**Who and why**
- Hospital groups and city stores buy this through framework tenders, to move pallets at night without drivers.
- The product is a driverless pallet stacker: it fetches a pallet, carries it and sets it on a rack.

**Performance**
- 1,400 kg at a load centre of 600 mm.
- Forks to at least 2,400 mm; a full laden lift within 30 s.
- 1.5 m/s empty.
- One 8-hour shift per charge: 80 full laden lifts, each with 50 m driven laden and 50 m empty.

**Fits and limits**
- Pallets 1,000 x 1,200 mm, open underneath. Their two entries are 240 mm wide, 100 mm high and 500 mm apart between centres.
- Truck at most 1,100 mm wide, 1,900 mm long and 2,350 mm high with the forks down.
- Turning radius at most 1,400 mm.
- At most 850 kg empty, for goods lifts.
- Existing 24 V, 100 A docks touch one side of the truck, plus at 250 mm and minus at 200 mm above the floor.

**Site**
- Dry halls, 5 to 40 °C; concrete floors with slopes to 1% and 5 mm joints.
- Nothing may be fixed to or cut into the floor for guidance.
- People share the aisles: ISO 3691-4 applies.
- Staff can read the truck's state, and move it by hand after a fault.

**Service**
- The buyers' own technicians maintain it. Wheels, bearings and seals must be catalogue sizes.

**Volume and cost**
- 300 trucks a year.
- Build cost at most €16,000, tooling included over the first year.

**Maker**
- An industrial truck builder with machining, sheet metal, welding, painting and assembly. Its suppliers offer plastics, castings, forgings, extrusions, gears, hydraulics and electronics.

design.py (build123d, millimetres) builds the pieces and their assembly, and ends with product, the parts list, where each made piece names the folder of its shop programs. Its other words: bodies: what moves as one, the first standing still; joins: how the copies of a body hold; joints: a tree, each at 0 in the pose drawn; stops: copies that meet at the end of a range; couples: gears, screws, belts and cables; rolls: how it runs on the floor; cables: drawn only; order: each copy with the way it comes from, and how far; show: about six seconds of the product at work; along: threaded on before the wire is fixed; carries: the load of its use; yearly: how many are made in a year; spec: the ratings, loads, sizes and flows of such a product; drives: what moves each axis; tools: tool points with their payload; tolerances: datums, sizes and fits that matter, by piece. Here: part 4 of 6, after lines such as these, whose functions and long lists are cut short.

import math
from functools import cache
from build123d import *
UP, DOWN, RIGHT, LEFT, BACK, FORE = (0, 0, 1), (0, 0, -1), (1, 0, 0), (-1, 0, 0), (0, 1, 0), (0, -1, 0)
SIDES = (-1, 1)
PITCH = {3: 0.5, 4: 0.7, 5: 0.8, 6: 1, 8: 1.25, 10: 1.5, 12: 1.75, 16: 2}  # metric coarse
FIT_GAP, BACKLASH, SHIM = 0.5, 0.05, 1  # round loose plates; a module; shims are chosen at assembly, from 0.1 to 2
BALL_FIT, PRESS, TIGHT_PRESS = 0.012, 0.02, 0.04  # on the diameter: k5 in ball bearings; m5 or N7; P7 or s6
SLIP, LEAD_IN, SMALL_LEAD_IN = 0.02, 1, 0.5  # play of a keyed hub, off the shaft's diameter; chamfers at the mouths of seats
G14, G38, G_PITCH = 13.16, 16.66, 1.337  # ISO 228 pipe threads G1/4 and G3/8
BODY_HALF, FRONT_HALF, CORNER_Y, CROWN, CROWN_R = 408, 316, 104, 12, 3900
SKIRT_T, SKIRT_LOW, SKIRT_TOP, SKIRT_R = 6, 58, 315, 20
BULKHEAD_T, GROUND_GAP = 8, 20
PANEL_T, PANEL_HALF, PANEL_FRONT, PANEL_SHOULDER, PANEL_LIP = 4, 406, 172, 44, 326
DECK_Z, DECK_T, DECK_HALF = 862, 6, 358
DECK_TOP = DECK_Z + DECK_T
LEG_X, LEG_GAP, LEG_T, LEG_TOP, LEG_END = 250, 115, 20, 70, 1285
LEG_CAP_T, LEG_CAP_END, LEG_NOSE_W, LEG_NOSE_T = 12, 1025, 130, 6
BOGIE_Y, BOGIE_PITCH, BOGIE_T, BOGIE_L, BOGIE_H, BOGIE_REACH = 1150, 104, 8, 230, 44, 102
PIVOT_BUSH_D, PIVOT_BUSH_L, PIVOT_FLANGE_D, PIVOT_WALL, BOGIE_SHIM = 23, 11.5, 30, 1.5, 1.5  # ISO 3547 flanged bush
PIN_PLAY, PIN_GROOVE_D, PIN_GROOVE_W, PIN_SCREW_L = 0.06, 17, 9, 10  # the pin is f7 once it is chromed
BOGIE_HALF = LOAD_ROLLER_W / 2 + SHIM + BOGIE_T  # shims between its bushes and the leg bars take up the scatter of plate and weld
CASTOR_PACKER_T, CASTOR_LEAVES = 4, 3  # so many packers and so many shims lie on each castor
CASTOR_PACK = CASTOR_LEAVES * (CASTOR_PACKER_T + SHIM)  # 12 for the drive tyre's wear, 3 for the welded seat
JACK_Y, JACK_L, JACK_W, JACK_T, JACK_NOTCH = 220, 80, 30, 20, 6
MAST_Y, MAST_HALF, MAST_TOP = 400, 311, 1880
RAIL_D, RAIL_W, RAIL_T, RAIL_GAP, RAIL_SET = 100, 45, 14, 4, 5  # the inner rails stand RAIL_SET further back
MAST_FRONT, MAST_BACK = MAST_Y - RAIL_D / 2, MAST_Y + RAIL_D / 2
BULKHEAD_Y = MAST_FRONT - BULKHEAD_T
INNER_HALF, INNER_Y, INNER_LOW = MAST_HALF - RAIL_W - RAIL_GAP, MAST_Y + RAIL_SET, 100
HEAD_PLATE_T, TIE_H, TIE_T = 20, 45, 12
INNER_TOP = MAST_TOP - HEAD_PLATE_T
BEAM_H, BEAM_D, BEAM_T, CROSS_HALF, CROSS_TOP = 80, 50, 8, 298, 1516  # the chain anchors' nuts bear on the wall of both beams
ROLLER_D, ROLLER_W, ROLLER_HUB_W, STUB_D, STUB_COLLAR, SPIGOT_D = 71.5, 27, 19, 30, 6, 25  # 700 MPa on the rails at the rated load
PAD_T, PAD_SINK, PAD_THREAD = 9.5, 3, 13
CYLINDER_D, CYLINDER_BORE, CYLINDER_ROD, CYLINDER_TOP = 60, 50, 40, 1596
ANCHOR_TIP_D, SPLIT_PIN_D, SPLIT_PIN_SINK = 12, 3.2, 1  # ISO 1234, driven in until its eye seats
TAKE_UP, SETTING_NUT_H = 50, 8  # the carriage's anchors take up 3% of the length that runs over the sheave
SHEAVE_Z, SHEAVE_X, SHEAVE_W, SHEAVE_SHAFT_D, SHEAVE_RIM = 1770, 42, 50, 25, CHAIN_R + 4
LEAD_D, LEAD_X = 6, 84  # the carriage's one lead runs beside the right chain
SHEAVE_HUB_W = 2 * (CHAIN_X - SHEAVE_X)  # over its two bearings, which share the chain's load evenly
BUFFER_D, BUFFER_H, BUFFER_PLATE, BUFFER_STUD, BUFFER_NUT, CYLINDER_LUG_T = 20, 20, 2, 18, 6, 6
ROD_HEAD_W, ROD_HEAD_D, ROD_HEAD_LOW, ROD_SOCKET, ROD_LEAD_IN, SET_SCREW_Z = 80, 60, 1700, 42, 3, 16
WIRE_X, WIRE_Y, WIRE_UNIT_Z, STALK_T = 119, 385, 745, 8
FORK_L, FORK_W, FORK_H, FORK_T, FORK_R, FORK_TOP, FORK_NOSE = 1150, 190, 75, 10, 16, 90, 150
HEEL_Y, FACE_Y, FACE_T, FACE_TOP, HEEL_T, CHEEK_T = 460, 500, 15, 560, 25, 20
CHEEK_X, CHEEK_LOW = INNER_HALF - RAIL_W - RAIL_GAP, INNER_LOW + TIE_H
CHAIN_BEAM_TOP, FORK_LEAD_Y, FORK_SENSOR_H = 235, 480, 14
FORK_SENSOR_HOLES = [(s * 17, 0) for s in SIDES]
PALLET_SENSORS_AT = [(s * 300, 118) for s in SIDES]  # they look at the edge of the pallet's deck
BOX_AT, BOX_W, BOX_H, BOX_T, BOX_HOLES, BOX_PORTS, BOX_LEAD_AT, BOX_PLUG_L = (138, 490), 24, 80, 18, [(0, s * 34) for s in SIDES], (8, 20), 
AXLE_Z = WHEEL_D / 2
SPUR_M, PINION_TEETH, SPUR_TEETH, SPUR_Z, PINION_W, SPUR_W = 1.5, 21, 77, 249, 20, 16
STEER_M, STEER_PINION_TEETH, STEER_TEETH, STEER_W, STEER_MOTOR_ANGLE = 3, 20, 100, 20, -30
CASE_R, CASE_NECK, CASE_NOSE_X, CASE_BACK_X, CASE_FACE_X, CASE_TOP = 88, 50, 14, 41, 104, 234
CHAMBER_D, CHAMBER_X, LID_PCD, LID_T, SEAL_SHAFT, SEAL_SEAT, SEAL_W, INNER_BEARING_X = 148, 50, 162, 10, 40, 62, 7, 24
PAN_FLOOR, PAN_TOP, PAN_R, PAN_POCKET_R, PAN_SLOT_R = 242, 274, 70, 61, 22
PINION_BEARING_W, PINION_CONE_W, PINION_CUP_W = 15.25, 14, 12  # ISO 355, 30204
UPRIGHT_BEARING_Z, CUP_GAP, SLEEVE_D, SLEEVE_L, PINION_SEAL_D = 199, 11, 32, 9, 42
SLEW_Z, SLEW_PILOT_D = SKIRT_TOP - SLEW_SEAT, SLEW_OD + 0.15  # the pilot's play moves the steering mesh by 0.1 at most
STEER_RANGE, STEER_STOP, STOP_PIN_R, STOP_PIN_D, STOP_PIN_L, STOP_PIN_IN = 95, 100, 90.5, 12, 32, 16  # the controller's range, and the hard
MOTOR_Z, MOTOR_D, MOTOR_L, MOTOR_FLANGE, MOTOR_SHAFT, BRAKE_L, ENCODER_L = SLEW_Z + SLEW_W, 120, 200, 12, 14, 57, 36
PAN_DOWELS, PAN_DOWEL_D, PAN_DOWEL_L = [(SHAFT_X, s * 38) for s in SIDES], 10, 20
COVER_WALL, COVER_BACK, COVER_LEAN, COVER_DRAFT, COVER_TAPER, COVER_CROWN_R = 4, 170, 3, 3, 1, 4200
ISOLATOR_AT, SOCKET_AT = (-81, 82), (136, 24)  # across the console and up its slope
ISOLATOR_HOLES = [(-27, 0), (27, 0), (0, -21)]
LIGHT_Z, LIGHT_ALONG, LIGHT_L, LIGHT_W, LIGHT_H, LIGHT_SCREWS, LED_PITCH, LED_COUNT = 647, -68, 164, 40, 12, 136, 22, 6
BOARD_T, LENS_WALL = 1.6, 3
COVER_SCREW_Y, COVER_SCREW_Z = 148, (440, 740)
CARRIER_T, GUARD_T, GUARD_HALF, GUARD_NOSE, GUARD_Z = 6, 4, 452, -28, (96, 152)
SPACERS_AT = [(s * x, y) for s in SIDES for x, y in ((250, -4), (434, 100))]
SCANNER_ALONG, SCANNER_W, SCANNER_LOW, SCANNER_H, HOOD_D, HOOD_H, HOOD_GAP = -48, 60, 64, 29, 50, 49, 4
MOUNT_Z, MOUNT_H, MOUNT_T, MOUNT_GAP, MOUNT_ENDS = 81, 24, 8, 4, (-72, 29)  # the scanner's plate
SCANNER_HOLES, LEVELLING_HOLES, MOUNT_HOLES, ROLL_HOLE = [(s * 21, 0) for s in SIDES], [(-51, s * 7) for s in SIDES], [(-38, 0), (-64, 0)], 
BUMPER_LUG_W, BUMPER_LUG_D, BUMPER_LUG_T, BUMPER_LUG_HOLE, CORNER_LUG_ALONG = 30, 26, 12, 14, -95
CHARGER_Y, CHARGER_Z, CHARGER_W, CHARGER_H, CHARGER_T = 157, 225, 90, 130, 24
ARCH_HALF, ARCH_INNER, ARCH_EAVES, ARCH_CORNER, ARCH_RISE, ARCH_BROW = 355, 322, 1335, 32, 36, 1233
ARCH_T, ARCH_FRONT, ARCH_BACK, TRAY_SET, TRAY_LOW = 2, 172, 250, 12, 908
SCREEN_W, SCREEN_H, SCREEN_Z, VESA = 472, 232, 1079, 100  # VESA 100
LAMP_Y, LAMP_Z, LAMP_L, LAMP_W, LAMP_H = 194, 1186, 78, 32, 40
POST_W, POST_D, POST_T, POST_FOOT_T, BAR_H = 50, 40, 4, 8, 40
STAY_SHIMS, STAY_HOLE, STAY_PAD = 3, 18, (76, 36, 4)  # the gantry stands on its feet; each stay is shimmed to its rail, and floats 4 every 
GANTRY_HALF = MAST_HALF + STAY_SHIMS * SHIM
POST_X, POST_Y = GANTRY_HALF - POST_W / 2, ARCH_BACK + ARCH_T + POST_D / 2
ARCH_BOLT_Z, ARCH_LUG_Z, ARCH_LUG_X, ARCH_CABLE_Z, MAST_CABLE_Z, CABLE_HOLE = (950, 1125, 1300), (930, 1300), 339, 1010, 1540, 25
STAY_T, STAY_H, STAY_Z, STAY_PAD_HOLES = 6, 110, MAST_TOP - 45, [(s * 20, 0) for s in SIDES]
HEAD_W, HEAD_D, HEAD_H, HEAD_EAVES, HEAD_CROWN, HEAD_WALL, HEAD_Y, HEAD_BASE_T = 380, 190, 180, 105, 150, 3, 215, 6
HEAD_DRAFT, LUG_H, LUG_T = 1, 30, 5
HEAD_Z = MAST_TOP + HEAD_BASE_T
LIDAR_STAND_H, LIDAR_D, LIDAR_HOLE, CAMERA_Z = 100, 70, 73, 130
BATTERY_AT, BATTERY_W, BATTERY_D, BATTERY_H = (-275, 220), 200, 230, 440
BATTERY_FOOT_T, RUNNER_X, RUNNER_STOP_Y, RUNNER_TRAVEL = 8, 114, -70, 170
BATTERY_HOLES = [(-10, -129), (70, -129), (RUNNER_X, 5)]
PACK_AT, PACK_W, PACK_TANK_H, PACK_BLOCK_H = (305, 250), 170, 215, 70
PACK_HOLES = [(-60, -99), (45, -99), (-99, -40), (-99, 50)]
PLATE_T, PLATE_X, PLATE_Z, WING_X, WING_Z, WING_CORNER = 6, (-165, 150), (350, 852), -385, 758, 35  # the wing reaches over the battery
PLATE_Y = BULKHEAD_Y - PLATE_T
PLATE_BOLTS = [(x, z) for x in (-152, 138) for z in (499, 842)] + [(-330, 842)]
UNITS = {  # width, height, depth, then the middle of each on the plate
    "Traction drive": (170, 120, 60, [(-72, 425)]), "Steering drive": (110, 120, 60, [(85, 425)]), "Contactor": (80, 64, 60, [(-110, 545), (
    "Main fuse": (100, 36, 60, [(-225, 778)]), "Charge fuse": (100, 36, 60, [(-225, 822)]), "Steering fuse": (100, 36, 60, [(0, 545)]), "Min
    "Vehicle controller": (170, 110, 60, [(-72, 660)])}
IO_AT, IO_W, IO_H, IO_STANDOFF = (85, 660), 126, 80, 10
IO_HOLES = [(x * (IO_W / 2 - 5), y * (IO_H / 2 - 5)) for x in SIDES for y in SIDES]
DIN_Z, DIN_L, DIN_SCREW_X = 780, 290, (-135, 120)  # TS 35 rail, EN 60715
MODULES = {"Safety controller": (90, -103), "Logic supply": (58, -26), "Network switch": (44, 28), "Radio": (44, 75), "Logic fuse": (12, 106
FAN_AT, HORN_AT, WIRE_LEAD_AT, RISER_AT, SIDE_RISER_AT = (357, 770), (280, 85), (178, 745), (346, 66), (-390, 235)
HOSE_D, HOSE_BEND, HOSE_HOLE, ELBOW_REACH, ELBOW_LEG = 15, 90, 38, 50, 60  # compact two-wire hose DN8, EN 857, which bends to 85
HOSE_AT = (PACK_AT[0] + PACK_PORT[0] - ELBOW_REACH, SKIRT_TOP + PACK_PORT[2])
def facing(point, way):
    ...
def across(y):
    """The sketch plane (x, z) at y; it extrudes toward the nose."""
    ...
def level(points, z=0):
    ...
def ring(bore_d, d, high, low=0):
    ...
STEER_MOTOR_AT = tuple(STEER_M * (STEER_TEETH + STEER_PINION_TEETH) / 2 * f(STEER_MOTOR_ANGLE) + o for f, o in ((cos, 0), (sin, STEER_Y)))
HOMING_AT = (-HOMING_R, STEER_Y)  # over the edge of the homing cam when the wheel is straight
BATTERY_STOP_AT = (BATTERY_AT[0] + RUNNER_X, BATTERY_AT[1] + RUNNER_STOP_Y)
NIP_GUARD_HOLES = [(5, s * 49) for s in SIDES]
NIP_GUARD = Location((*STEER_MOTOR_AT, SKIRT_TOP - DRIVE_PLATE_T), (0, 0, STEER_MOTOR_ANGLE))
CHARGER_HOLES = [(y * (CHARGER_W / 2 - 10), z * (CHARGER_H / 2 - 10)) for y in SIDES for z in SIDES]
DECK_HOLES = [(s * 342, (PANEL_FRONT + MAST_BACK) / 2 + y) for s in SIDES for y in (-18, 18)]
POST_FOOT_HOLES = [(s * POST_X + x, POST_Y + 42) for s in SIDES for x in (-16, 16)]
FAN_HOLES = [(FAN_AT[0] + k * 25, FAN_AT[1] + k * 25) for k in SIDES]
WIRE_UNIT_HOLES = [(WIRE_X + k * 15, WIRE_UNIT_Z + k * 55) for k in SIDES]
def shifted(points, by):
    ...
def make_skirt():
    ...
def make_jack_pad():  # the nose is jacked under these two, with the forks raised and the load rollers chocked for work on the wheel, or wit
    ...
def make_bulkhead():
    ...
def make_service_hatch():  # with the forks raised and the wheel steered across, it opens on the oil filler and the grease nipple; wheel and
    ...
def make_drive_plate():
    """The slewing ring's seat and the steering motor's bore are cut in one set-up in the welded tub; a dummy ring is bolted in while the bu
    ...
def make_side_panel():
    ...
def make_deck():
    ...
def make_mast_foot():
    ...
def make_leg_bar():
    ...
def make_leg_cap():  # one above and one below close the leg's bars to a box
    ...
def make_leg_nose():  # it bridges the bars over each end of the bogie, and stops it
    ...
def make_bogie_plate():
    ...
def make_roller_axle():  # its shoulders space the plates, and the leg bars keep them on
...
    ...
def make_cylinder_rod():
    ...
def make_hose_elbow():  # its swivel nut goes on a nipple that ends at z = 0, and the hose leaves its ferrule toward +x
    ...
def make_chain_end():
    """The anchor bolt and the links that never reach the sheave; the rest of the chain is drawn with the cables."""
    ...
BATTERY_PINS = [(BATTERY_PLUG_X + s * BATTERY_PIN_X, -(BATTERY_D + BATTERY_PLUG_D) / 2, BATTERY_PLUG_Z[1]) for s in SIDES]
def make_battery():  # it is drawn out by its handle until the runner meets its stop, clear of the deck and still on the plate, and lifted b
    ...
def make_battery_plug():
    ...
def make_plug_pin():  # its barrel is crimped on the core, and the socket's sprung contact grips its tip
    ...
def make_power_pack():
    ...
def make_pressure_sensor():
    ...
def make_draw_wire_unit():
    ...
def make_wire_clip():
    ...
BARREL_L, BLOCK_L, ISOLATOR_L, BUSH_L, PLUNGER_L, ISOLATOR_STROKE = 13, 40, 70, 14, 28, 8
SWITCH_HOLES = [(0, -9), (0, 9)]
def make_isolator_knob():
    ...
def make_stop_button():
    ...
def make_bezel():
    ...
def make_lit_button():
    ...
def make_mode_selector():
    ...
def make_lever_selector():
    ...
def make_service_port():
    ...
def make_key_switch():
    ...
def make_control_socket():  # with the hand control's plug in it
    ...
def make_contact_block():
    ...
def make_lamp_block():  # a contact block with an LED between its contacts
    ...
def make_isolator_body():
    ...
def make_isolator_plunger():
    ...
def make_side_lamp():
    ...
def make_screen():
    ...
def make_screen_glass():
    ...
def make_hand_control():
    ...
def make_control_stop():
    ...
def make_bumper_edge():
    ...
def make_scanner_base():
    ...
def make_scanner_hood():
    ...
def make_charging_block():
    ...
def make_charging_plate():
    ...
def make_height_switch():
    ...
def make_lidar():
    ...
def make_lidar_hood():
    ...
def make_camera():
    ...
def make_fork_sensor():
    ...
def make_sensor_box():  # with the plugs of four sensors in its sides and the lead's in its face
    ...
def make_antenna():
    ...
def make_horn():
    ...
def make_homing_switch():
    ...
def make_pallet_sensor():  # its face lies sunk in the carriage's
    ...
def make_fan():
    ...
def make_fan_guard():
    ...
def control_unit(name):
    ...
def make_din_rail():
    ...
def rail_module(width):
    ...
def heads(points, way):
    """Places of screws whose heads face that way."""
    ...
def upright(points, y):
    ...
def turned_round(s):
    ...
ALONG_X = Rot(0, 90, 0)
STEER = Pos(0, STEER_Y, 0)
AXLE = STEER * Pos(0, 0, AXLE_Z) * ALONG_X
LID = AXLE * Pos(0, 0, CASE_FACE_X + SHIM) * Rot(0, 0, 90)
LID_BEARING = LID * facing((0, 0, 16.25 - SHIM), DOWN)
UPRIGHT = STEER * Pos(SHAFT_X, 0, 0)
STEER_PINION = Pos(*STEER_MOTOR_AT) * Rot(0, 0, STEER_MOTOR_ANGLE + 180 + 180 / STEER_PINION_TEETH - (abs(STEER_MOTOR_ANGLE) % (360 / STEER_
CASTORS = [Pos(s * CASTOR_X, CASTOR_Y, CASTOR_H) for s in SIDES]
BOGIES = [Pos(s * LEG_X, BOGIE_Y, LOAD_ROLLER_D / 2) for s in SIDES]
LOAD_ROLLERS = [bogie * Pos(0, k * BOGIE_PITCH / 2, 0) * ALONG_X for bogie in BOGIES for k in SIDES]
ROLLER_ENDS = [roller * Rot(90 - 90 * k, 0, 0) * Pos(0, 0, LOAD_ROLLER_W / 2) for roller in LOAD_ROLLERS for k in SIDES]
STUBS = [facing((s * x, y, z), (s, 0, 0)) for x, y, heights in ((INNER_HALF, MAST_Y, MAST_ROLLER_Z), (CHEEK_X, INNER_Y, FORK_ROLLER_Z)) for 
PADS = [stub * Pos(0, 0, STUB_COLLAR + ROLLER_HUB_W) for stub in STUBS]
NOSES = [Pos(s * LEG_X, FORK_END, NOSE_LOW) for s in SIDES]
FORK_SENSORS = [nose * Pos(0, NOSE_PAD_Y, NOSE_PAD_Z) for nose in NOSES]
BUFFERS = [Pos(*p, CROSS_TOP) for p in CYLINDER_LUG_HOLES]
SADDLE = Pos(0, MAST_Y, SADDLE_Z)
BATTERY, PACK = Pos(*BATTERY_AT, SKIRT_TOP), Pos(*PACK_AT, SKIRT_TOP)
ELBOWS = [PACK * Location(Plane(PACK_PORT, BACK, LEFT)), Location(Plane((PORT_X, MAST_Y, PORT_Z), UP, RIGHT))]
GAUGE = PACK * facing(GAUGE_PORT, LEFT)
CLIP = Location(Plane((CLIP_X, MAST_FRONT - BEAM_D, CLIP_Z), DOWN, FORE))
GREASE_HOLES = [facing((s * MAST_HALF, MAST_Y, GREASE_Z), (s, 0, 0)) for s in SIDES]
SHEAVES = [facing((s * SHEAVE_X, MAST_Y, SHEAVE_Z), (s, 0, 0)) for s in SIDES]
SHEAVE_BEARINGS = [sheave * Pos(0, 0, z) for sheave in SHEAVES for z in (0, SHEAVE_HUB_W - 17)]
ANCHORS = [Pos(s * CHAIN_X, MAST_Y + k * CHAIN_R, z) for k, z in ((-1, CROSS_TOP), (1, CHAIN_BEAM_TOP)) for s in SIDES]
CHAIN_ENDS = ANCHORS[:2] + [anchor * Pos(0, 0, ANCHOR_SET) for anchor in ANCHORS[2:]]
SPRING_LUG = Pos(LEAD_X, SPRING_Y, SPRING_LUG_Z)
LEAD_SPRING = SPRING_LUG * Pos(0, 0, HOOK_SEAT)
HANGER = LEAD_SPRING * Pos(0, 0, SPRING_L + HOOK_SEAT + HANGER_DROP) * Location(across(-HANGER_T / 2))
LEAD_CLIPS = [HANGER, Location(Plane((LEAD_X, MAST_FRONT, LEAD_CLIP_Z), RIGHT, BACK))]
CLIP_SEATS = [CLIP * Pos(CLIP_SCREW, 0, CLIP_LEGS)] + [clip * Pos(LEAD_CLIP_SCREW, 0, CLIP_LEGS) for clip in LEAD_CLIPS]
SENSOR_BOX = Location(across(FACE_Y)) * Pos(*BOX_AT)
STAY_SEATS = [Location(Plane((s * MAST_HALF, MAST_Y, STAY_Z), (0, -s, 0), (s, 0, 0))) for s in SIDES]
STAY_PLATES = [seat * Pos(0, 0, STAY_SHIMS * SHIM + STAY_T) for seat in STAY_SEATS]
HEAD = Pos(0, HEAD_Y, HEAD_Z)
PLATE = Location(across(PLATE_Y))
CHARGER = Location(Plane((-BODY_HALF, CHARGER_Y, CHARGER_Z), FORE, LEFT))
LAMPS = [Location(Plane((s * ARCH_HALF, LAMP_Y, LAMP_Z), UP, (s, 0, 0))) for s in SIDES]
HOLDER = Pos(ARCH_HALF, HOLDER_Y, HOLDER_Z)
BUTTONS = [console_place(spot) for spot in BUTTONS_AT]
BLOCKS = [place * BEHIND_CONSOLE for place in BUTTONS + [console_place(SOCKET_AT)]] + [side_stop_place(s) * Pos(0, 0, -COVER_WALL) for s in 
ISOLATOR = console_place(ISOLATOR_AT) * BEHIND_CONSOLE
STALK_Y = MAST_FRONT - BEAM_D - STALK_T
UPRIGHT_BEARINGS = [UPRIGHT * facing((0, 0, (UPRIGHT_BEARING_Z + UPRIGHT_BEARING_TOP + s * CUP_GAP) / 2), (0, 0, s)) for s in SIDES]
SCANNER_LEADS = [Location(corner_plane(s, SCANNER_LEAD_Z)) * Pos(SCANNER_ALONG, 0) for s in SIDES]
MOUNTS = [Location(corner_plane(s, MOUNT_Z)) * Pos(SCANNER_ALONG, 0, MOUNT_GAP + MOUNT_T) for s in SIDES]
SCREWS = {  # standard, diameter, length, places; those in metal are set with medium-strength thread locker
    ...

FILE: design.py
    "Box screw": ("ISO4762", 4, 30, [SENSOR_BOX * Pos(x, y, BOX_T) for x, y in BOX_HOLES]),
    "Grease screw": ("ISO4762", 8, 12, [hole * Pos(0, 0, 1.6) for hole in GREASE_HOLES]),
    "Isolator screw": ("ISO7380", 4, 12, [console_place(spot) for spot in shifted(ISOLATOR_HOLES, ISOLATOR_AT)]),
    "Nip guard screw": ("ISO7380", 5, 10, [NIP_GUARD * facing((x, y, -2), DOWN) for x, y in NIP_GUARD_HOLES]),
    "Mast head screw": ("ISO4762", 8, 35, heads(level(shifted(HEAD_PLATE_HOLES, (0, INNER_Y)), MAST_TOP), UP)),
    "Rod head screw": ("ISO4762", 10, 40, heads([(s * 25, MAST_Y, MAST_TOP) for s in SIDES], UP)),
    "Fork sensor screw": ("ISO4762", 4, 20, [sensor * facing((x, y, -FORK_SENSOR_H), DOWN) for sensor in FORK_SENSORS for x, y in FORK_SENSOR_HOLES]),
    "Wire unit screw": ("ISO4762", 5, 10, heads(upright(WIRE_UNIT_HOLES, MAST_FRONT + 4), BACK)),
    "Stalk screw": ("ISO7380", 5, 16, heads(upright(STALK_HOLES, STALK_Y), FORE)),
    "Switch screw": ("ISO4762", 4, 16, heads([(WIRE_X, STALK_Y + STALK_T, CROSS_TOP + 51 + z) for _, z in SWITCH_HOLES], BACK)),
    "Battery screw": ("ISO4762", 8, 20, heads(level(shifted(BATTERY_HOLES, BATTERY_AT), SKIRT_TOP + BATTERY_FOOT_T), UP)),
    "Pack screw": ("ISO4762", 8, 16, heads(level(shifted(PACK_HOLES, PACK_AT), SKIRT_TOP + 4), UP)),
    "Fan screw": ("ISO4762", 4, 35, heads(upright(FAN_HOLES, BULKHEAD_Y - 27), FORE)),
    "Plate screw": ("ISO4762", 6, 12, heads(upright(PLATE_BOLTS, PLATE_Y), FORE)),
    "Unit screw": ("ISO4762", 4, 10, heads(upright(UNIT_SCREWS, PLATE_Y - 5), FORE)),
    "Rail screw": ("ISO7380", 4, 6, heads([(x, PLATE_Y - 1, DIN_Z) for x in DIN_SCREW_X], FORE)),
    "Board screw": ("ISO4762", 3, 6, heads(upright(shifted(IO_HOLES, IO_AT), PLATE_Y - IO_STANDOFF - BOARD_T), FORE)),
    "Deck screw": ("ISO7380", 6, 16, heads(level(DECK_HOLES, DECK_TOP), UP)),
    "Foot screw": ("ISO4762", 6, 16, heads(level(POST_FOOT_HOLES, POST_LOW + 1.6), UP)),
    "Stay screw": ("ISO4762", 10, 25, [plate * Pos(x, y, STAY_T) for plate in STAY_PLATES for x, y in STAY_PAD_HOLES]),
    "Stand screw": ("ISO4762", 5, 8, [HEAD * Pos(x, y, 3) for x, y in STAND_HOLES]),
    "Lidar screw": ("ISO4762", 4, 10, [HEAD * facing((x, y, LIDAR_STAND_H - 3), DOWN) for x, y in LIDAR_HOLES + CAMERA_HOLES]),
    "Head screw": ("ISO7380", 5, 10, [HEAD * place for place in head_screw_places()]),
    "Screen screw": ("ISO7380", 4, 8, heads(upright(VESA_HOLES, ARCH_BACK + ARCH_T), BACK)),
    "Arch screw": ("ISO7380", 4, 6, heads(upright(ARCH_BOLTS, ARCH_BACK), FORE)),
    "Lug screw": ("ISO7380", 5, 8, heads(upright(ARCH_LUGS, ARCH_BACK + ARCH_T), BACK)),
    "Scanner screw": ("ISO7380", 4, 16, [mount * facing((x, y, -MOUNT_T), DOWN) for mount in MOUNTS for x, y in SCANNER_HOLES]),
    "Mount screw": ("ISO4762", 5, 20, [mount * Pos(x, y, 1) for mount in MOUNTS for x, y in MOUNT_HOLES]),
    "Guard screw": ("ISO4762", 6, 50, heads(level(SPACERS_AT, GUARD_Z[0] + GUARD_T), UP)),
    "Bumper screw": ("ISO7380", 8, 16, [place * facing((0, BUMPER_LUG_HOLE, -CARRIER_T), DOWN) for place in bumper_lug_places()]),
    "Charger screw": ("ISO4762", 6, 20, [CHARGER * Pos(x, y, CHARGER_T - 10) for x, y in CHARGER_HOLES]),
    "Light screw": ("TAPPING", 2.9, 13, [light_place(s) * facing((k * LIGHT_SCREWS / 2, 0, -COVER_WALL), DOWN) for s in SIDES for k in SIDES]),
    "Cover screw": ("ISO7380", 6, 12, [place * Pos(0, 0, 1.6) for place in cover_screw_places()]),
}


def copies(piece, places):
    return [place * piece for place in places]


def screws(name):
    standard, d, length, places = SCREWS[name]
    return copies({"ISO4762": cap_screw, "ISO7380": button_screw, "ISO10642": sunk_screw, "TAPPING": tapping_screw}[standard](d, length), places)


def units(name):
    return copies(control_unit(name), [PLATE * Pos(*at) for at in UNITS[name][3]])


def module(name):
    return PLATE * Pos(MODULES[name][1], DIN_Z) * rail_module(MODULES[name][0])


if __name__ == "__main__":
    assembly = Compound(children=[
        make_bulkhead(),  # Bulkhead-1
        make_service_hatch(),  # Service hatch-1
        make_skirt(),  # Skirt-1
        make_drive_plate(),  # Drive plate-1
        *copies(make_side_panel(), [Pos(0, (PANEL_FRONT + MAST_BACK) / 2) * turned_round(s) for s in SIDES]),  # Side panel
        *copies(make_cover_post(), [Location(cover_side(s)) * Pos(COVER_SCREW_Y - COVER_BACK, 0, -COVER_WALL - 4) * turned_round(s) for s in SIDES]),  # Cover post
        *copies(make_castor_seat(), [castor * Pos(0, 0, CASTOR_PACK) for castor in CASTORS]),  # Castor seat
        *copies(make_jack_pad(), [Pos(s * (BODY_HALF - SKIRT_T), JACK_Y, SKIRT_LOW + JACK_NOTCH) * turned_round(s) for s in SIDES]),  # Jack pad
        Pos(0, MAST_Y, LEG_TOP) * make_mast_foot(),  # Mast foot-1
        *copies(make_leg_bar(), [Pos(s * LEG_X + k * (LEG_GAP + LEG_T) / 2, 0) for s in SIDES for k in SIDES]),  # Leg bar
        *copies(make_leg_cap(), [Pos(s * LEG_X, MAST_FRONT, z) for s in SIDES for z in (GROUND_GAP, LEG_TOP - LEG_CAP_T)]),  # Leg cap
        *copies(make_leg_nose(), [Pos(s * LEG_X, BOGIE_Y, LEG_TOP) * turned_round(k) * Pos(0, BOGIE_REACH) for s in SIDES for k in SIDES]),  # Leg nose
        *copies(make_outer_rail(), [Pos(s * MAST_HALF, MAST_Y, CYLINDER_FOOT) * turned_round(s) for s in SIDES]),  # Outer rail
        Pos(0, MAST_FRONT - BEAM_D / 2, CROSS_TOP - BEAM_H / 2) * make_cross_member(),  # Cross member-1
        SADDLE * make_cylinder_saddle(),  # Cylinder saddle-1
        Pos(0, 0, DECK_Z) * make_deck(),  # Deck-1
        *copies(make_bumper_lug(), bumper_lug_places()),  # Bumper lug

        *copies(make_bogie_plate(), [bogie * turned_round(k) * Pos(BOGIE_HALF - BOGIE_T / 2, 0) for bogie in BOGIES for k in SIDES]),  # Bogie plate
        *copies(make_bogie_bush(), [bogie * facing((k * BOGIE_HALF, 0, 0), (k, 0, 0)) for bogie in BOGIES for k in SIDES]),  # Bogie bush
        *copies(ring(20.05, 28, BOGIE_SHIM), [bogie * facing((k * LEG_GAP / 2, 0, 0), (-k, 0, 0)) for bogie in BOGIES for k in SIDES]),  # Bogie shim
        *copies(make_roller_axle(), LOAD_ROLLERS),  # Roller axle
        *copies(make_load_roller(), LOAD_ROLLERS),  # Load roller
        *copies(bearing(20, 47, 14)[0], [end * Pos(0, 0, -14) for end in ROLLER_ENDS]),  # Roller bearing inner
        *copies(bearing(20, 47, 14)[1], [end * Pos(0, 0, -14) for end in ROLLER_ENDS]),  # Roller bearing outer
        *copies(ring(20.05, 28, 1), ROLLER_ENDS),  # Roller shim
        *copies(make_bogie_pin(), [bogie * ALONG_X for bogie in BOGIES]),  # Bogie pin
        *copies(set_screw(6, PIN_SCREW_L), [bogie * facing((k * (LEG_GAP + LEG_T) / 2, 0, -PIN_GROOVE_D / 2 - PIN_SCREW_L), DOWN) for bogie in BOGIES for k in SIDES]),  # Pin set screw
        *copies(make_castor_packer(), [castor * Pos(0, 0, CASTOR_PACK - (k + 1) * CASTOR_PACKER_T) for k in range(CASTOR_LEAVES) for castor in CASTORS]),  # Castor packer
        *copies(make_castor_shim(), [castor * Pos(0, 0, (CASTOR_LEAVES - k - 1) * SHIM) for k in range(CASTOR_LEAVES) for castor in CASTORS]),  # Castor shim
        *copies(make_castor_plate(), CASTORS),  # Castor plate
        *copies(make_castor_fork(), CASTORS),  # Castor fork
        *copies(make_castor_wheel(), [castor * Pos(*CASTOR_AXLE) * ALONG_X for castor in CASTORS]),  # Castor wheel

        STEER * Pos(0, 0, SLEW_Z) * make_slewing_outer(),  # Slewing outer ring-1
        STEER * Pos(0, 0, SLEW_Z) * make_slewing_inner(),  # Slewing inner ring-1
        STEER * Pos(0, 0, PAN_TOP) * make_steering_gear(),  # Steering gear-1
        STEER * Pos(-STOP_PIN_R, 0, PAN_TOP + STEER_W - STOP_PIN_IN) * dowel(STOP_PIN_D + BALL_FIT, STOP_PIN_L),  # Stop pin-1
        STEER * Pos(0, 0, PAN_TOP + STEER_W) * make_homing_cam(),  # Homing cam-1
        STEER * make_gear_pan(),  # Gear pan-1
        *copies(dowel(PAN_DOWEL_D, PAN_DOWEL_L), [STEER * Pos(x, y, PAN_FLOOR - PAN_DOWEL_L) for x, y in PAN_DOWELS]),  # Case dowel
        *copies(dowel(DOWEL_D, 16), [STEER * Pos(x, y, PAN_TOP - 8) for x, y in DOWELS]),  # Dowel
        STEER * Pos(0, 0, AXLE_Z) * make_gear_case(),  # Gear case-1
        LID * make_case_lid(),  # Case lid-1
        LID * Pos(0, 0, 3 - LID_PILOT) * make_o_ring(),  # Lid seal-1
        *copies(ring(10.2, 14, 1), [LID * Pos(*p, LID_T) for p in LID_PORTS]),  # Plug seal
        *copies(make_oil_plug(), [LID * Pos(*p, LID_T + 1) for p in LID_PORTS[:2]]),  # Oil plug
        LID * Pos(*LID_PORTS[2], LID_T + 1) * make_breather(),  # Breather-1
        STEER * facing(NIPPLE_AT, RIGHT) * make_grease_nipple(),  # Grease nipple-1

        STEER * Pos(0, 0, PAN_TOP - CORD_GROOVE / 2) * make_pan_seal(),  # Pan seal-1
        UPRIGHT * Pos(0, 0, CASE_TOP - CORD_GROOVE / 2) * make_neck_seal(),  # Neck seal-1
        UPRIGHT * facing((0, 0, CASE_TOP - PINION_SEAL_DEPTH + SEAL_W), DOWN) * shaft_seal(SLEEVE_D, PINION_SEAL_D),  # Pinion seal-1
        AXLE * Pos(0, 0, CASE_NOSE_X + LEAD_IN) * shaft_seal(SEAL_SHAFT, SEAL_SEAT),  # Axle seal-1
        AXLE * make_axle(),  # Axle-1
        AXLE * Pos(0, 0, INNER_BEARING_X) * taper_cone(30207),  # Wheel bearing cone-1
        AXLE * Pos(0, 0, INNER_BEARING_X) * taper_cup(30207),  # Wheel bearing cup-1
        *copies(ring(35.05, 45, SHIM), [AXLE * Pos(0, 0, x) for x in (CONES_X[0], CROWN_HUB[1])]),  # Backlash shim
        LID_BEARING * taper_cone(30205),  # Lid bearing cone-1
        LID_BEARING * taper_cup(30205),  # Lid bearing cup-1
        LID * Pos(0, 0, -SHIM) * make_preload_shim(),  # Preload shim-1
        LID * Pos(0, 0, 15 - SHIM) * circlip(25),  # Axle circlip-1
        AXLE * Pos(AXLE_KEY[2], 0, AXLE_KEY_X) * ALONG_X * parallel_key(AXLE_KEY[0], 8, AXLE_KEY[1]),  # Axle key-1
        AXLE * make_crown_wheel(),  # Crown wheel-1
        AXLE * make_wheel_centre(),  # Wheel centre-1
        AXLE * make_wheel_tyre(),  # Wheel tyre-1
        UPRIGHT * make_bevel_pinion(),  # Bevel pinion-1
        UPRIGHT * Pos(0, 0, UPRIGHT_BEARING_Z - SLEEVE_L) * make_seal_sleeve(),  # Seal sleeve-1
        *copies(taper_cone(30204), UPRIGHT_BEARINGS),  # Pinion bearing inner
        *copies(taper_cup(30204), UPRIGHT_BEARINGS),  # Pinion bearing outer
        UPRIGHT * Pos(0, 0, UPRIGHT_BEARING_Z + PINION_CONE_W) * make_inner_spacer(),  # Inner spacer-1
        UPRIGHT * Pos(0, 0, UPRIGHT_BEARING_Z + PINION_BEARING_W) * make_outer_spacer(),  # Outer spacer-1
        *copies(make_pinion_shim(), [UPRIGHT * Pos(0, 0, z) for z in (CUP_FACES[0] - SHIM, CUP_FACES[1])]),  # Pinion shim
        UPRIGHT * Pos(6.5, 0, SPUR_KEY_Z) * ALONG_X * parallel_key(6, 6, 22),  # Spur key-1
        UPRIGHT * Pos(0, 0, SPUR_Z) * make_spur_gear(),  # Spur gear-1
        UPRIGHT * Pos(0, 0, SPUR_Z + SPUR_W) * make_spur_nut(),  # Spur nut-1
        STEER * make_traction_motor(),  # Traction motor-1
        STEER * make_traction_rotor(),  # Traction rotor-1
        STEER * Pos(0, 0, MOTOR_TOP) * make_brake_body(),  # Brake body-1
        STEER * Pos(0, 0, MOTOR_TOP) * make_brake_disc(),  # Brake disc-1
        STEER * Pos(0, 0, MOTOR_TOP + BRAKE_L) * make_motor_encoder(),  # Motor encoder-1
        STEER * Pos(MOTOR_SHAFT / 2 - 3, 0, PINION_KEY_Z) * ALONG_X * parallel_key(5, 5, 16),  # Motor key-1
        STEER * Pos(0, 0, SPUR_Z) * make_motor_pinion(),  # Motor pinion-1
        STEER * Pos(0, 0, SPUR_Z - 1) * circlip(14),  # Motor circlip-1
        Pos(*STEER_MOTOR_AT, SKIRT_TOP) * make_steering_motor(),  # Steering motor-1
        STEER_PINION * make_steering_shaft(),  # Steering shaft-1
        STEER_PINION * Pos(6.5, 0, STEER_KEY_Z) * ALONG_X * parallel_key(6, 6, 22),  # Steering key-1
        STEER_PINION * Pos(0, 0, STEER_PINION_Z) * make_steering_pinion(),  # Steering pinion-1
        STEER_PINION * Pos(0, 0, STEER_PINION_Z - 1.2) * circlip(20),  # Steering circlip-1
        Pos(*HOMING_AT, SKIRT_TOP) * make_homing_switch(),  # Homing switch-1
        NIP_GUARD * make_nip_guard(),  # Nip guard-1

        Pos(0, MAST_Y) * make_cylinder_barrel(),  # Cylinder barrel-1
        Pos(0, MAST_Y, CYLINDER_TOP - GLAND_H) * make_cylinder_gland(),  # Cylinder gland-1
        Pos(0, MAST_Y) * make_cylinder_rod(),  # Cylinder rod-1
        SADDLE * make_saddle_cap(),  # Saddle cap-1
        *copies(make_buffer_foot(), BUFFERS),  # Buffer foot
        *copies(make_buffer_rubber(), BUFFERS),  # Buffer rubber
        *copies(make_buffer_head(), BUFFERS),  # Buffer head
        *copies(make_hose_elbow(), ELBOWS),  # Hose elbow
        Pos(-INNER_HALF, INNER_Y, INNER_LOW) * turned_round(-1) * make_left_inner_rail(),  # Left inner rail-1
        Pos(INNER_HALF, INNER_Y, INNER_LOW) * make_right_inner_rail(),  # Right inner rail-1
        Pos(0, INNER_Y + (RAIL_D - TIE_T) / 2, INNER_LOW) * make_mast_tie(),  # Mast tie-1
        Pos(0, INNER_Y, INNER_TOP) * make_mast_head(),  # Mast head-1
        Pos(0, MAST_Y, ROD_HEAD_LOW) * make_rod_head(),  # Rod head-1
        facing((0, MAST_Y + SPIGOT_D / 2 - 0.05 + 16, ROD_HEAD_LOW + SET_SCREW_Z), BACK) * set_screw(10, 16),  # Rod set screw-1
        facing((0, MAST_Y, SHEAVE_Z), LEFT) * make_sheave_shaft(),  # Sheave shaft-1
        *copies(make_sheave(), SHEAVES),  # Sheave
        *copies(bearing(25, 62, 17)[0], SHEAVE_BEARINGS),  # Sheave bearing inner
        *copies(bearing(25, 62, 17)[1], SHEAVE_BEARINGS),  # Sheave bearing outer
        SHEAVES[0] * ring(25.05, 35, 0, ROD_HEAD_W / 2 - SHEAVE_X),  # Sheave shim-1
        *copies(circlip(25), [sheave * Pos(0, 0, SHEAVE_HUB_W) for sheave in SHEAVES]),  # Sheave circlip
        *copies(make_roller_stub(), STUBS),  # Roller stub
        *copies(ring(STUB_D + 0.05, 42, SHIM), [stub * Pos(0, 0, STUB_COLLAR - SHIM) for stub in STUBS]),  # Side play shim
        *copies(bearing(STUB_D, ROLLER_D, ROLLER_HUB_W)[0], [stub * Pos(0, 0, STUB_COLLAR) for stub in STUBS]),  # Guide roller inner
        *copies(make_guide_roller(), [stub * Pos(0, 0, STUB_COLLAR) for stub in STUBS]),  # Guide roller
        *copies(make_thrust_pad(), PADS),  # Thrust pad
        *copies(make_thrust_washer(), [pad * Pos(0, 0, PAD_T - PAD_SINK) for pad in PADS]),  # Thrust washer
        *copies(sunk_screw(6, 16), [pad * Pos(0, 0, PAD_T - PAD_SINK - 0.28) for pad in PADS]),  # Pad screw
        *copies(make_chain_end(), CHAIN_ENDS),  # Chain end
        *copies(make_split_pin(), [end * Location(Plane((SPLIT_PIN_SINK - ANCHOR_TIP_D / 2, 0, -ANCHOR_PIN_AT), BACK, LEFT)) for end in CHAIN_ENDS]),  # Split pin
        *copies(nut(16, 24, SETTING_NUT_H), ANCHORS[2:]),  # Setting nut
        *copies(nut(16, 24, 14.8), [anchor * Pos(0, 0, -BEAM_H - k * 14.8) for k in (1, 2) for anchor in ANCHORS]),  # Anchor nut
        make_carriage_face(),  # Carriage face-1
        *copies(make_carriage_cheek(), [Pos(s * (CHEEK_X - CHEEK_T / 2), 0) for s in SIDES]),  # Carriage cheek
        *copies(make_fork(), [Pos(s * LEG_X, 0) for s in SIDES]),  # Fork
        *copies(make_fork_nose(), NOSES),  # Fork nose
        *copies(make_fork_heel(), [Pos(s * LEG_X + k * (FORK_W + HEEL_T) / 2, 0) for s in SIDES for k in SIDES]),  # Fork heel
        Pos(0, FACE_Y - BEAM_D / 2, CHAIN_BEAM_TOP - BEAM_H / 2) * make_chain_beam(),  # Chain beam-1
        *copies(make_fork_sensor(), FORK_SENSORS),  # Fork sensor
        *copies(make_pallet_sensor(), heads(upright(PALLET_SENSORS_AT, FACE_Y), FORE)),  # Pallet sensor
        Pos(WIRE_X, MAST_FRONT, WIRE_UNIT_Z) * make_draw_wire_unit(),  # Draw-wire encoder-1
        Pos(WIRE_X, WIRE_Y, INNER_TOP) * make_wire_clip(),  # Wire clip-1
        make_switch_stalk(),  # Switch stalk-1
        Location(across(STALK_Y)) * Pos(WIRE_X, CROSS_TOP + 51) * make_height_switch(),  # Height switch-1
        CLIP * clip_band(CLIP_AXIS, CLIP_SCREW),  # Cable clip-1
        CLIP * clip_liner(CLIP_AXIS, 3.21, 268),  # Clip liner-1
        *copies(clip_band(LEAD_CLIP_AXIS, LEAD_CLIP_SCREW), LEAD_CLIPS),  # Lead clip
        *copies(clip_liner(LEAD_CLIP_AXIS, 4, 275), LEAD_CLIPS),  # Lead clip liner
        *copies(ring(5.3, 10, 1), CLIP_SEATS),  # Clip washer
        make_lead_keeper(),  # Lead keeper-1
        HANGER * make_lead_hanger(),  # Lead hanger-1
        LEAD_SPRING * make_lead_spring(),  # Lead spring-1
        SPRING_LUG * make_spring_lug(),  # Spring lug-1
        SENSOR_BOX * make_sensor_box(),  # Sensor box-1
        *copies(ring(8.4, 16, 1.6), GREASE_HOLES),  # Grease washer

        BATTERY * make_battery(),  # Battery-1
        BATTERY * make_battery_plug(),  # Battery plug-1
        *copies(make_plug_pin(), [BATTERY * Pos(*p) for p in BATTERY_PINS]),  # Plug pin
        Pos(*BATTERY_STOP_AT, SKIRT_TOP) * make_battery_stop(),  # Battery stop-1
        PACK * make_power_pack(),  # Power pack-1
        GAUGE * make_pressure_sensor(),  # Pressure sensor-1
        Pos(*HORN_AT, SKIRT_TOP) * make_horn(),  # Horn-1
        Location(across(BULKHEAD_Y)) * Pos(*FAN_AT) * make_fan(),  # Fan-1
        Location(across(BULKHEAD_Y - 25)) * Pos(*FAN_AT) * make_fan_guard(),  # Fan guard-1
        make_electronics_plate(),  # Electronics plate-1
        *units("Traction drive"),  # Traction drive
        *units("Steering drive"),  # Steering drive
        *units("Contactor"),  # Contactor
        *units("Main fuse"),  # Main fuse
        *units("Charge fuse"),  # Charge fuse
        *units("Steering fuse"),  # Steering fuse
        *units("Minus bar"),  # Minus bar
        *units("Vehicle controller"),  # Vehicle controller
        PLATE * Pos(sum(PLATE_X) / 2, DIN_Z) * make_din_rail(),  # Mounting rail-1
        module("Safety controller"),  # Safety controller-1
        module("Logic supply"),  # Logic supply-1
        module("Network switch"),  # Network switch-1
        module("Radio"),  # Radio-1
        module("Logic fuse"),  # Logic fuse-1
        *copies(make_standoff(), [PLATE * Pos(*p) for p in shifted(IO_HOLES, IO_AT)]),  # Standoff
        PLATE * Pos(*IO_AT, IO_STANDOFF) * make_io_board(),  # IO board-1

        *copies(make_gantry_foot(), [Pos(s * POST_X, POST_Y, DECK_TOP) for s in SIDES]),  # Gantry foot
        *copies(make_gantry_post(), [Pos(s * POST_X, POST_Y, (POST_LOW + POST_TOP) / 2) for s in SIDES]),  # Gantry post
        Pos(0, POST_Y, MAST_TOP - BAR_H / 2) * make_gantry_bar(),  # Gantry bar-1
        *copies(make_gantry_stay(), [Pos(s * (GANTRY_HALF + STAY_T / 2), 0) for s in SIDES]),  # Gantry stay
        *copies(make_stay_shim(), [seat * Pos(0, 0, k * SHIM) for k in range(STAY_SHIMS) for seat in STAY_SEATS]),  # Stay shim
        *copies(make_stay_plate(), STAY_PLATES),  # Stay plate
        HEAD * Pos(0, 0, -HEAD_BASE_T) * make_head_base(),  # Head base-1
        HEAD * make_head_shell(),  # Head shell-1
        HEAD * make_lidar_stand(),  # Lidar stand-1
        HEAD * Pos(0, 0, LIDAR_STAND_H) * make_lidar(),  # Lidar-1
        HEAD * Pos(0, 0, LIDAR_STAND_H + 72) * make_lidar_hood(),  # Lidar hood-1
        HEAD * Pos(0, CAMERA_Y, LIDAR_STAND_H) * make_camera(),  # Camera-1
        *copies(make_antenna(), [HEAD * Pos(*p) for p in ANTENNA_AT]),  # Antenna
        make_arch_back(),  # Arch back-1
        make_screen(),  # Screen-1
        Location(across(ARCH_FRONT + TRAY_SET + ARCH_T)) * Pos(0, SCREEN_Z) * make_screen_glass(),  # Screen glass-1
        make_arch_face(),  # Arch face-1
        make_arch_rim(),  # Arch rim-1
        make_arch_liner(),  # Arch liner-1
        make_screen_tray(),  # Screen tray-1
        *copies(make_tapped_lug(), [Location(across(ARCH_BACK)) * Pos(*p) for p in ARCH_LUGS] + [HEAD * place * Pos(0, 0, -HEAD_WALL - LUG_T) for place in head_screw_places()]),  # Tapped lug
        *copies(make_side_lamp(), LAMPS),  # Side lamp
        *copies(nut(12, 18, 6), [lamp * Pos(0, 0, -ARCH_T - 6) for lamp in LAMPS]),  # Lamp nut
        *copies(grommet(12, 8, ARCH_T), [facing((s * ARCH_INNER, LAMP_Y, LAMP_Z), (-s, 0, 0)) for s in SIDES]),  # Lamp grommet
        *copies(grommet(CABLE_HOLE, 19, DECK_T), [Pos(s * POST_X, POST_Y, DECK_TOP) for s in SIDES] + [facing((s * POST_X, ARCH_BACK, ARCH_CABLE_Z), FORE) for s in SIDES]),  # Deck grommet
        *copies(grommet(CABLE_HOLE, 19, POST_T), [facing((s * POST_X, POST_Y + POST_D / 2, MAST_CABLE_Z), BACK) for s in SIDES]),  # Post grommet
        Pos(HEAD_CABLE_X, POST_Y, HEAD_Z) * grommet(CABLE_HOLE, 19, HEAD_BASE_T + POST_T),  # Head grommet-1
        facing((WIRE_LEAD_AT[0], MAST_FRONT, WIRE_LEAD_AT[1]), BACK) * grommet(CABLE_HOLE, 19, BULKHEAD_T),  # Bulkhead grommet-1
        facing((HOSE_AT[0], MAST_FRONT, HOSE_AT[1]), BACK) * grommet(HOSE_HOLE, 32, BULKHEAD_T),  # Hose grommet-1
        *copies(grommet(CABLE_HOLE, 19, SKIRT_T), SCANNER_LEADS),  # Skirt grommet
        *copies(make_fork_bush(), [Pos(s * LEG_X, FORK_LEAD_Y, FORK_TOP) for s in SIDES]),  # Fork bush
        HOLDER * make_control_holder(),  # Control holder-1
        HOLDER * make_hand_control(),  # Hand control-1
        HOLDER * facing((47 + 45 * 0.82, 0, 126 * 0.82), (126, 0, -45)) * make_control_stop(),  # Hand control stop-1

        Pos(0, 0, SKIRT_LOW) * make_bumper_carrier(),  # Bumper carrier-1
        Pos(0, 0, SKIRT_LOW - CARRIER_T / 2) * make_bumper_edge(),  # Bumper edge-1
        *copies(make_scanner_base(), [scanner_place(s) for s in SIDES]),  # Scanner
        *copies(make_scanner_hood(), [scanner_place(s) * Pos(0, 0, SCANNER_H) for s in SIDES]),  # Scanner hood
        *copies(make_scanner_plate(), [mount * Pos(0, 0, -MOUNT_T / 2) * Rot(90 - 90 * s, 0, 0) for s, mount in zip(SIDES, MOUNTS)]),  # Scanner plate
        *copies(set_screw(4, MOUNT_GAP + MOUNT_T), [mount * Pos(*p) for mount in MOUNTS for p in LEVELLING_HOLES]),  # Levelling screw
        *copies(ring(5.3, 10, 1), [mount * Pos(*p) for mount in MOUNTS for p in MOUNT_HOLES]),  # Mount washer
        *copies(make_lower_spacer(), [Pos(*p, SKIRT_LOW) for p in SPACERS_AT]),  # Lower spacer
        Pos(0, 0, GUARD_Z[0]) * make_lower_guard(),  # Lower guard-1
        Pos(0, 0, GUARD_Z[1]) * make_upper_guard(),  # Upper guard-1
        CHARGER * make_charging_block(),  # Charging block-1
        CHARGER * Pos(0, 25, CHARGER_T - 3) * make_charging_plate(),  # Plus plate-1
        CHARGER * Pos(0, -25, CHARGER_T - 3) * make_charging_plate(),  # Minus plate-1

        make_cover(),  # Cover-1
        make_console(),  # Console-1
        *copies(make_light_board(), [light_place(s) for s in SIDES]),  # Light board
        *copies(make_light_lens(), [light_place(s) for s in SIDES]),  # Light lens
        ISOLATOR * make_isolator_body(),  # Isolator-1
        ISOLATOR * make_isolator_plunger(),  # Isolator plunger-1
        console_place(ISOLATOR_AT) * nut(22, 27, 5),  # Isolator nut-1
        ISOLATOR * Pos(0, 0, PLUNGER_L) * make_isolator_knob(),  # Isolator knob-1
        *copies(make_bezel(), BUTTONS),  # Bezel
        *copies(make_lit_button(), BUTTONS[:2]),  # Lit button
        BUTTONS[2] * make_mode_selector(),  # Mode selector-1
        BUTTONS[3] * make_lever_selector(),  # Lever selector-1
        BUTTONS[4] * make_service_port(),  # Service port-1
        BUTTONS[5] * make_key_switch(),  # Key switch-1
        console_place(SOCKET_AT) * make_control_socket(),  # Control socket-1
        *copies(ring(22.1, 29, 2), [side_stop_place(s) * Pos(0, 0, -0.6) for s in SIDES]),  # Panel seal
        *copies(make_stop_button(), [side_stop_place(s) * Pos(0, 0, 1.4) for s in SIDES]),  # Stop button
        *copies(make_lamp_block(), BLOCKS[:2]),  # Lamp block
        *copies(make_contact_block(), [BLOCKS[n] for n in (2, 3, 5, 7, 8)]),  # Contact block
        *copies(nut(22, 27, 5), [BLOCKS[n] * Pos(0, 0, -5) for n in (4, 6)]),  # Socket nut

        *copies(ring(6.4, 12, 1.6), cover_screw_places() + heads(level(POST_FOOT_HOLES, POST_LOW), UP)),  # Washer
        *copies(nut(6, 10, 5.2), heads(level(DECK_HOLES, DECK_Z - PANEL_T), DOWN)),  # Nut
        *screws("Castor screw"),  # Castor screw
        *screws("Slewing screw"),  # Slewing screw
        *screws("Lid screw"),  # Lid screw
        *screws("Pan screw"),  # Pan screw
        *screws("Gear screw"),  # Gear screw
        *screws("Wheel screw"),  # Wheel screw
        *screws("Motor screw"),  # Motor screw
        *screws("Steering motor screw"),  # Steering motor screw
        *screws("Cylinder screw"),  # Cylinder screw
        *screws("Saddle screw"),  # Saddle screw
        *screws("Cam screw"),  # Cam screw
        *screws("Hatch screw"),  # Hatch screw
        *screws("Clip screw"),  # Clip screw
        *screws("Keeper screw"),  # Keeper screw
        *screws("Box screw"),  # Box screw
        *screws("Grease screw"),  # Grease screw
        *screws("Isolator screw"),  # Isolator screw
        *screws("Nip guard screw"),  # Nip guard screw

        *screws("Mast head screw"),  # Mast head screw
        *screws("Rod head screw"),  # Rod head screw
        *screws("Fork sensor screw"),  # Fork sensor screw
        *screws("Wire unit screw"),  # Wire unit screw
        *screws("Stalk screw"),  # Stalk screw
        *screws("Switch screw"),  # Switch screw
        *screws("Battery screw"),  # Battery screw
        *screws("Pack screw"),  # Pack screw
        *screws("Fan screw"),  # Fan screw
        *screws("Plate screw"),  # Plate screw
        *screws("Unit screw"),  # Unit screw
        *screws("Rail screw"),  # Rail screw
        *screws("Board screw"),  # Board screw
        *screws("Deck screw"),  # Deck screw
        *screws("Foot screw"),  # Foot screw
        *screws("Stay screw"),  # Stay screw
        *screws("Stand screw"),  # Stand screw
        *screws("Lidar screw"),  # Lidar screw
        *screws("Head screw"),  # Head screw
        *screws("Screen screw"),  # Screen screw
        *screws("Arch screw"),  # Arch screw
        *screws("Lug screw"),  # Lug screw
        *screws("Scanner screw"),  # Scanner screw
        *screws("Mount screw"),  # Mount screw
        *screws("Guard screw"),  # Guard screw
        *screws("Bumper screw"),  # Bumper screw
        *screws("Charger screw"),  # Charger screw
        *screws("Light screw"),  # Light screw
        *screws("Cover screw"),  # Cover screw
    ])


# ---------------------------------------------------------------- the product

def of(name, *numbers):
    return [f"{name}-{n}" for n in numbers]


def every(name, count=0):
    return of(name, *range(1, (count or len(SCREWS[name][3])) + 1))


def thread(d, start, way, length, male=False, pitch=None):
    return {"male": male, "d": d, "pitch": pitch or PITCH[d], "from": list(start), "to": list(Vector(start) + Vector(way) * length)}


def tapped(d, depth, points, way=UP):
    return [thread(d, p, way, depth) for p in points]


def made(material, finish, *names):
    return {n: {"folder": n.lower().replace(" ", "_"), "material": material, "finish": finish} for n in names}


def unit(sold_as, *parts):
    """Each part: name, material, finish, grams and, if it has any, threads."""
    return {p[0]: {"bought": sold_as, "material": p[1], "finish": p[2], "grams": p[3], **({"threads": p[4]} if len(p) > 4 else {})} for p in parts}


def standard(sold_as, *names, **more):
    return {n: {"bought": sold_as, **more} for n in names}


BLACK, YELLOW, BLACK_PLASTIC, GREY_PLASTIC = "#1c1d1c paint", "#e2b422 plastic", "black plastic", "grey plastic"
STEEL = dict(material="steel", finish="steel")
P_CLIP, LEAD_P_CLIP = [f"P-clip {d} mm, band 12 wide, rubber-lined steel, M5" for d in (CLIP_D, LEAD_D)]
BARREL = [thread(22, (0, 0, 0), DOWN, BARREL_L, True, 1.5)]
COLLAR = [thread(22, (0, 0, 0), DOWN, 10, False, 1.5)]

# The open cut edges of forks, carriage face, bulkhead, skirt, side panels, guards, arch face and screen tray are brushed to 0.3 by hand before coating; they are drawn square
PIECES = {
    **made("structural steel S355", BLACK, "Bulkhead", "Drive plate", "Mast foot", "Leg bar", "Leg cap", "Leg nose", "Outer rail", "Cross member", "Left inner rail", "Right inner rail", "Mast tie", "Mast head",
           "Rod head", "Carriage face", "Carriage cheek", "Fork heel", "Chain beam", "Bogie plate", "Switch stalk", "Lower guard", "Upper guard"),
    **made("structural steel S460MC", BLACK, "Fork"),
    **made("structural steel S355", "steel", "Roller stub"),
    **made("cast steel", BLACK, "Fork nose"),
    **made("mild steel S235", "blackened steel", "Homing cam"),
    **made("steel DC01", "steel", "Preload shim", "Pinion shim"),
    **made("galvanised steel DX51D", "zinc steel", "Castor shim", "Stay shim"),
    **made("mild steel S235", "zinc steel", "Castor packer"),
    **made("mild steel S235", BLACK, "Skirt", "Side panel", "Cover post", "Castor seat", "Deck", "Gantry foot", "Gantry post", "Gantry bar", "Gantry stay", "Head base", "Lidar stand", "Tapped lug",
           "Control holder", "Bumper carrier", "Bumper lug", "Lower spacer", "Service hatch", "Jack pad", "Stay plate", "Scanner plate", "Lead keeper", "Lead hanger", "Spring lug"),
    **made("steel DC01", BLACK, "Arch back", "Arch face", "Arch rim", "Arch liner", "Screen tray", "Console", "Nip guard"),
    **made("alloy steel 42CrMo4", "blackened steel", "Roller axle", "Sheave shaft", "Axle", "Steering gear"),  # from quenched and tempered bar
    **made("alloy steel 42CrMo4", "chrome", "Bogie pin"),
    **made("alloy steel 42CrMo4", "steel", "Seal sleeve"),
    **made("case-hardening steel 16MnCr5", "steel", "Motor pinion", "Spur gear", "Steering pinion"),
    **made("steel C45", "blackened steel", "Sheave", "Case lid"),
    **made("steel C45", "steel", "Inner spacer", "Outer spacer", "Thrust pad"),
    **made("ductile iron", "dark grey paint", "Gear case", "Gear pan"),
    **unit("bronze thrust washer 14.2 x 40 x 3", ("Thrust washer", "phosphor bronze", "bronze", 29)),
    **made("aluminium 5052-H32", "aluminium", "Electronics plate"),
    **made("ABS", YELLOW, "Cover", "Head shell"),
    **made("PC", "#45d8f0 plastic", "Light lens"),
    **made("FR4", "green", "Light board", "IO board"),
    **made("structural steel S355", BLACK, "Cylinder saddle", "Saddle cap"),
    **{name: {"bought": f"{kind} {'' if kind == 'TAPPING' else 'M'}{d}x{length}"} for name, (kind, d, length, _) in SCREWS.items()},
    **standard("ISO10642 M6x16", "Pad screw"), **standard("ISO4026 M10x16", "Rod set screw"), **standard(f"ISO4026 M6x{PIN_SCREW_L}", "Pin set screw"), **standard(f"ISO4026 M4x{MOUNT_GAP + MOUNT_T}", "Levelling screw"),
    **standard("ISO4032 M16", "Anchor nut"), **standard("ISO4035 M16", "Setting nut"), **standard("ISO4035 M12", "Lamp nut"),
    **standard("ISO4032 M6", "Nut"), **standard("ISO7089 M6", "Washer"), **standard("ISO7089 M5", "Clip washer", "Mount washer"), **standard("ISO7089 M8", "Grease washer"), **standard("flat sealing ring DIN 7603 10 x 14 x 1", "Plug seal", material="copper", finish="copper"),
    **standard("shim ring DIN 988 30 x 42 x 1", "Side play shim", **STEEL), **standard("shim ring DIN 988 35 x 45 x 1", "Backlash shim", **STEEL),
    **standard("ISO2338 6x16", "Dowel"), **standard("ISO2338 10x20", "Case dowel"), **standard("BEARING 6204", "Roller bearing inner", "Roller bearing outer"),
    **standard("O-ring 144 x 2, NBR", "Lid seal", "Pan seal", material="rubber NBR", finish="black rubber"), **standard("O-ring 48 x 2, NBR", "Neck seal", material="rubber NBR", finish="black rubber"),
    **standard("shaft circlip DIN 471 20 x 1.2, groove 19 x 1.3", "Steering circlip", material="spring steel", finish="blackened steel"),
    **standard("shaft circlip DIN 471 25 x 1.2, groove 23.9 x 1.3", "Axle circlip", "Sheave circlip", material="spring steel", finish="blackened steel"),
    **standard("shaft circlip DIN 471 14 x 1, groove 13.4 x 1.1", "Motor circlip", material="spring steel", finish="blackened steel"),
    **unit("flanged composite bush 20 x 23 x 11.5, flange 30", ("Bogie bush", "mild steel strip with sintered bronze and PTFE lining", "tin-plated steel", 12)),
    **standard("shim ring DIN 988 20 x 28 x 1", "Roller shim", **STEEL), **standard("shim ring DIN 988 20 x 28 x 1.5", "Bogie shim", **STEEL), **standard("support ring DIN 988 25 x 35 x 2", "Sheave shim", **STEEL),
    **standard("parallel key DIN6885 A 10 x 8 x 50, steel C45", "Axle key", **STEEL),
    **standard("parallel key DIN6885 A 6 x 6 x 22, steel C45", "Spur key", "Steering key", **STEEL), **standard("parallel key DIN6885 A 5 x 5 x 16, steel C45", "Motor key", **STEEL),
    **unit("hardened dowel pin 12 m6 x 32, steel, ISO 8734", ("Stop pin", "hardened steel, 60 HRC", "steel", 28)),
    **unit("self-locking slotted shaft nut M20 x 1, 32 x 6", ("Spur nut", "steel", "steel", 19, [thread(20, (0, 0, 0), UP, SPUR_NUT_H, False, 1)])),
    **unit("shoulder screw 8 x 10, M6, ISO 7379, 12.9", ("Battery stop", "alloy steel 12.9", "blackened steel", 11, [thread(6, (0, 0, -2.6), DOWN, 8.4, True)])),
    **unit("rubber buffer mount 20 x 20 M6, stud 18 mm and tapped hole", ("Buffer foot", "zinc steel", "zinc steel", 8.6, [thread(6, (0, 0, 0), DOWN, BUFFER_STUD, True)]),
           ("Buffer rubber", "rubber", "black rubber", 5.6), ("Buffer head", "zinc steel", "zinc steel", 5.8, tapped(6, BUFFER_NUT, [(0, 0, BUFFER_H)], DOWN))),
    **unit(P_CLIP, ("Cable clip", "zinc steel", "zinc steel", 3.9)), **standard(P_CLIP, "Clip liner", material="rubber", finish="black rubber", grams=0.5, flexible=True),
    **unit(LEAD_P_CLIP, ("Lead clip", "zinc steel", "zinc steel", 4.4)), **standard(LEAD_P_CLIP, "Lead clip liner", material="rubber", finish="black rubber", grams=0.7, flexible=True),
    **unit("extension spring DIN 2097, wire 1, 10 across, free length 59, 0.33 N/mm, crossed hooks", ("Lead spring", "stainless spring steel", "steel", 8)),
    **unit("sensor distribution box 24 V, four M8 sockets and one M12, with keyed plugs", ("Sensor box", "PBT", BLACK_PLASTIC, 70)),
    **unit("rotary shaft seal 40 x 62 x 7, type A, nbr", ("Axle seal", "rubber", "black rubber", 27)),
    **unit("rotary shaft seal 32 x 42 x 7, type A, nbr", ("Pinion seal", "rubber", "black rubber", 9)),
    **unit("breather valve M10x1, brass, opens at 0.2 bar", ("Breather", "brass", "brass", 17, [thread(10, (0, 0, 0), DOWN, 8, True, 1)])),
    **unit("grease nipple M6, DIN 71412 A, straight", ("Grease nipple", "zinc steel", "zinc steel", 3.1, [thread(6, (0, 0, 0), DOWN, 5.5, True)])),
    **unit("screw plug DIN908 M10x1, steel, hexagon socket 5", ("Oil plug", "steel", "zinc steel", 7, [thread(10, (0, 0, 0), DOWN, 8, True, 1)])),
    **unit("hexagon standoff M3 x 10, male and female", ("Standoff", "brass", "brass", 2, [thread(3, (0, 0, 0), DOWN, 5, True), thread(3, (0, 0, IO_STANDOFF), DOWN, 7)])),
    **unit("taper roller bearing 30204, 20 x 47 x 15.25", ("Pinion bearing inner", "bearing steel", "steel", 80), ("Pinion bearing outer", "bearing steel", "steel", 40)),
    **unit("sealed ball bearing 6305, 25 x 62 x 17", ("Sheave bearing inner", "bearing steel", "steel", 75), ("Sheave bearing outer", "bearing steel", "steel", 155)),
    **unit("taper roller bearing 30207, 35 x 72 x 18.25", ("Wheel bearing cone", "bearing steel", "steel", 215), ("Wheel bearing cup", "bearing steel", "steel", 115)),
    **unit("taper roller bearing 30205, 25 x 52 x 16.25", ("Lid bearing cone", "bearing steel", "steel", 100), ("Lid bearing cup", "bearing steel", "steel", 50)),
    **unit("mast guide roller bearing 30 x 71.5 x 27, inner ring 19 wide, full complement, static 50 kN", ("Guide roller inner", "bearing steel", "steel", 110), ("Guide roller", "bearing steel", "steel", 500)),
    **unit("bolted crossed roller slewing bearing 115 x 240 x 28, sealed, static 135 kN", ("Slewing outer ring", "bearing steel", "steel", 3970), ("Slewing inner ring", "bearing steel", "steel", 2830)),
    **unit("polyurethane load roller 80 x 90 on a steel core, seats 47, 700 kg", ("Load roller", "polyurethane on steel", "#8a2b1e plastic", 1300)),
    **unit("polyurethane drive wheel 230 x 75, pilot 50, five holes, 1100 kg", ("Wheel centre", "cast iron", "dark grey paint", 5200), ("Wheel tyre", "polyurethane", "#8a2b1e plastic", 1100)),
    **unit("sprung swivel castor 100 x 40, polyurethane, 150 high, 300 kg, spring 200 N/mm, preload 600 N, stop after 5 mm", ("Castor plate", "steel", "zinc steel", 1100), ("Castor fork", "steel", "zinc steel", 1500), ("Castor wheel", "polyurethane on iron", "#8a2b1e plastic", 1200)),
    **unit("spiral bevel gear pair 8 : 52, module 2.75, case-hardened and lapped", ("Bevel pinion", "case-hardened steel", "steel", 270, [thread(20, (0, 0, SPUR_Z + SPUR_W - 2), UP, SPUR_NUT_H + 3.5, True, 1)]),
           ("Crown wheel", "case-hardened steel", "steel", 1800)),
    **unit("traction motor 24 V 1.5 kW, 3000 rpm, 4.8 N m, peak 14 N m, with spring brake 16 N m and two-channel encoder", ("Traction motor", "aluminium", "aluminium", 9500), ("Traction rotor", "steel", "steel", 4500),
           ("Brake body", "steel", "zinc steel", 3200), ("Brake disc", "steel", "blackened steel", 255), ("Motor encoder", "aluminium", BLACK_PLASTIC, 200)),
    **unit("steering servo motor 24 V 400 W, 3000 rpm, 1.27 N m, with planetary reducer 50 : 1 and two-channel absolute encoder", ("Steering motor", "aluminium", "black paint", 4600), ("Steering shaft", "steel", "steel", 300)),
    **unit("single-acting hydraulic lift cylinder 50/40 x 1330, 210 bar, with hose-burst valve", ("Cylinder barrel", "steel", BLACK, 11500, [thread(G38, (PORT_X, 0, PORT_Z), LEFT, NIPPLE_L, True, G_PITCH)]),
           ("Cylinder gland", "steel", "zinc steel", 220), ("Cylinder rod", "steel", "chrome", 15800)),
    **unit("leaf chain LH1044, pitch 15.875, 66 kN, with M16 anchor bolts", ("Chain end", "alloy steel", "blackened steel", 560, [thread(16, (0, 0, 0), DOWN, ANCHOR_THREAD, True)])),
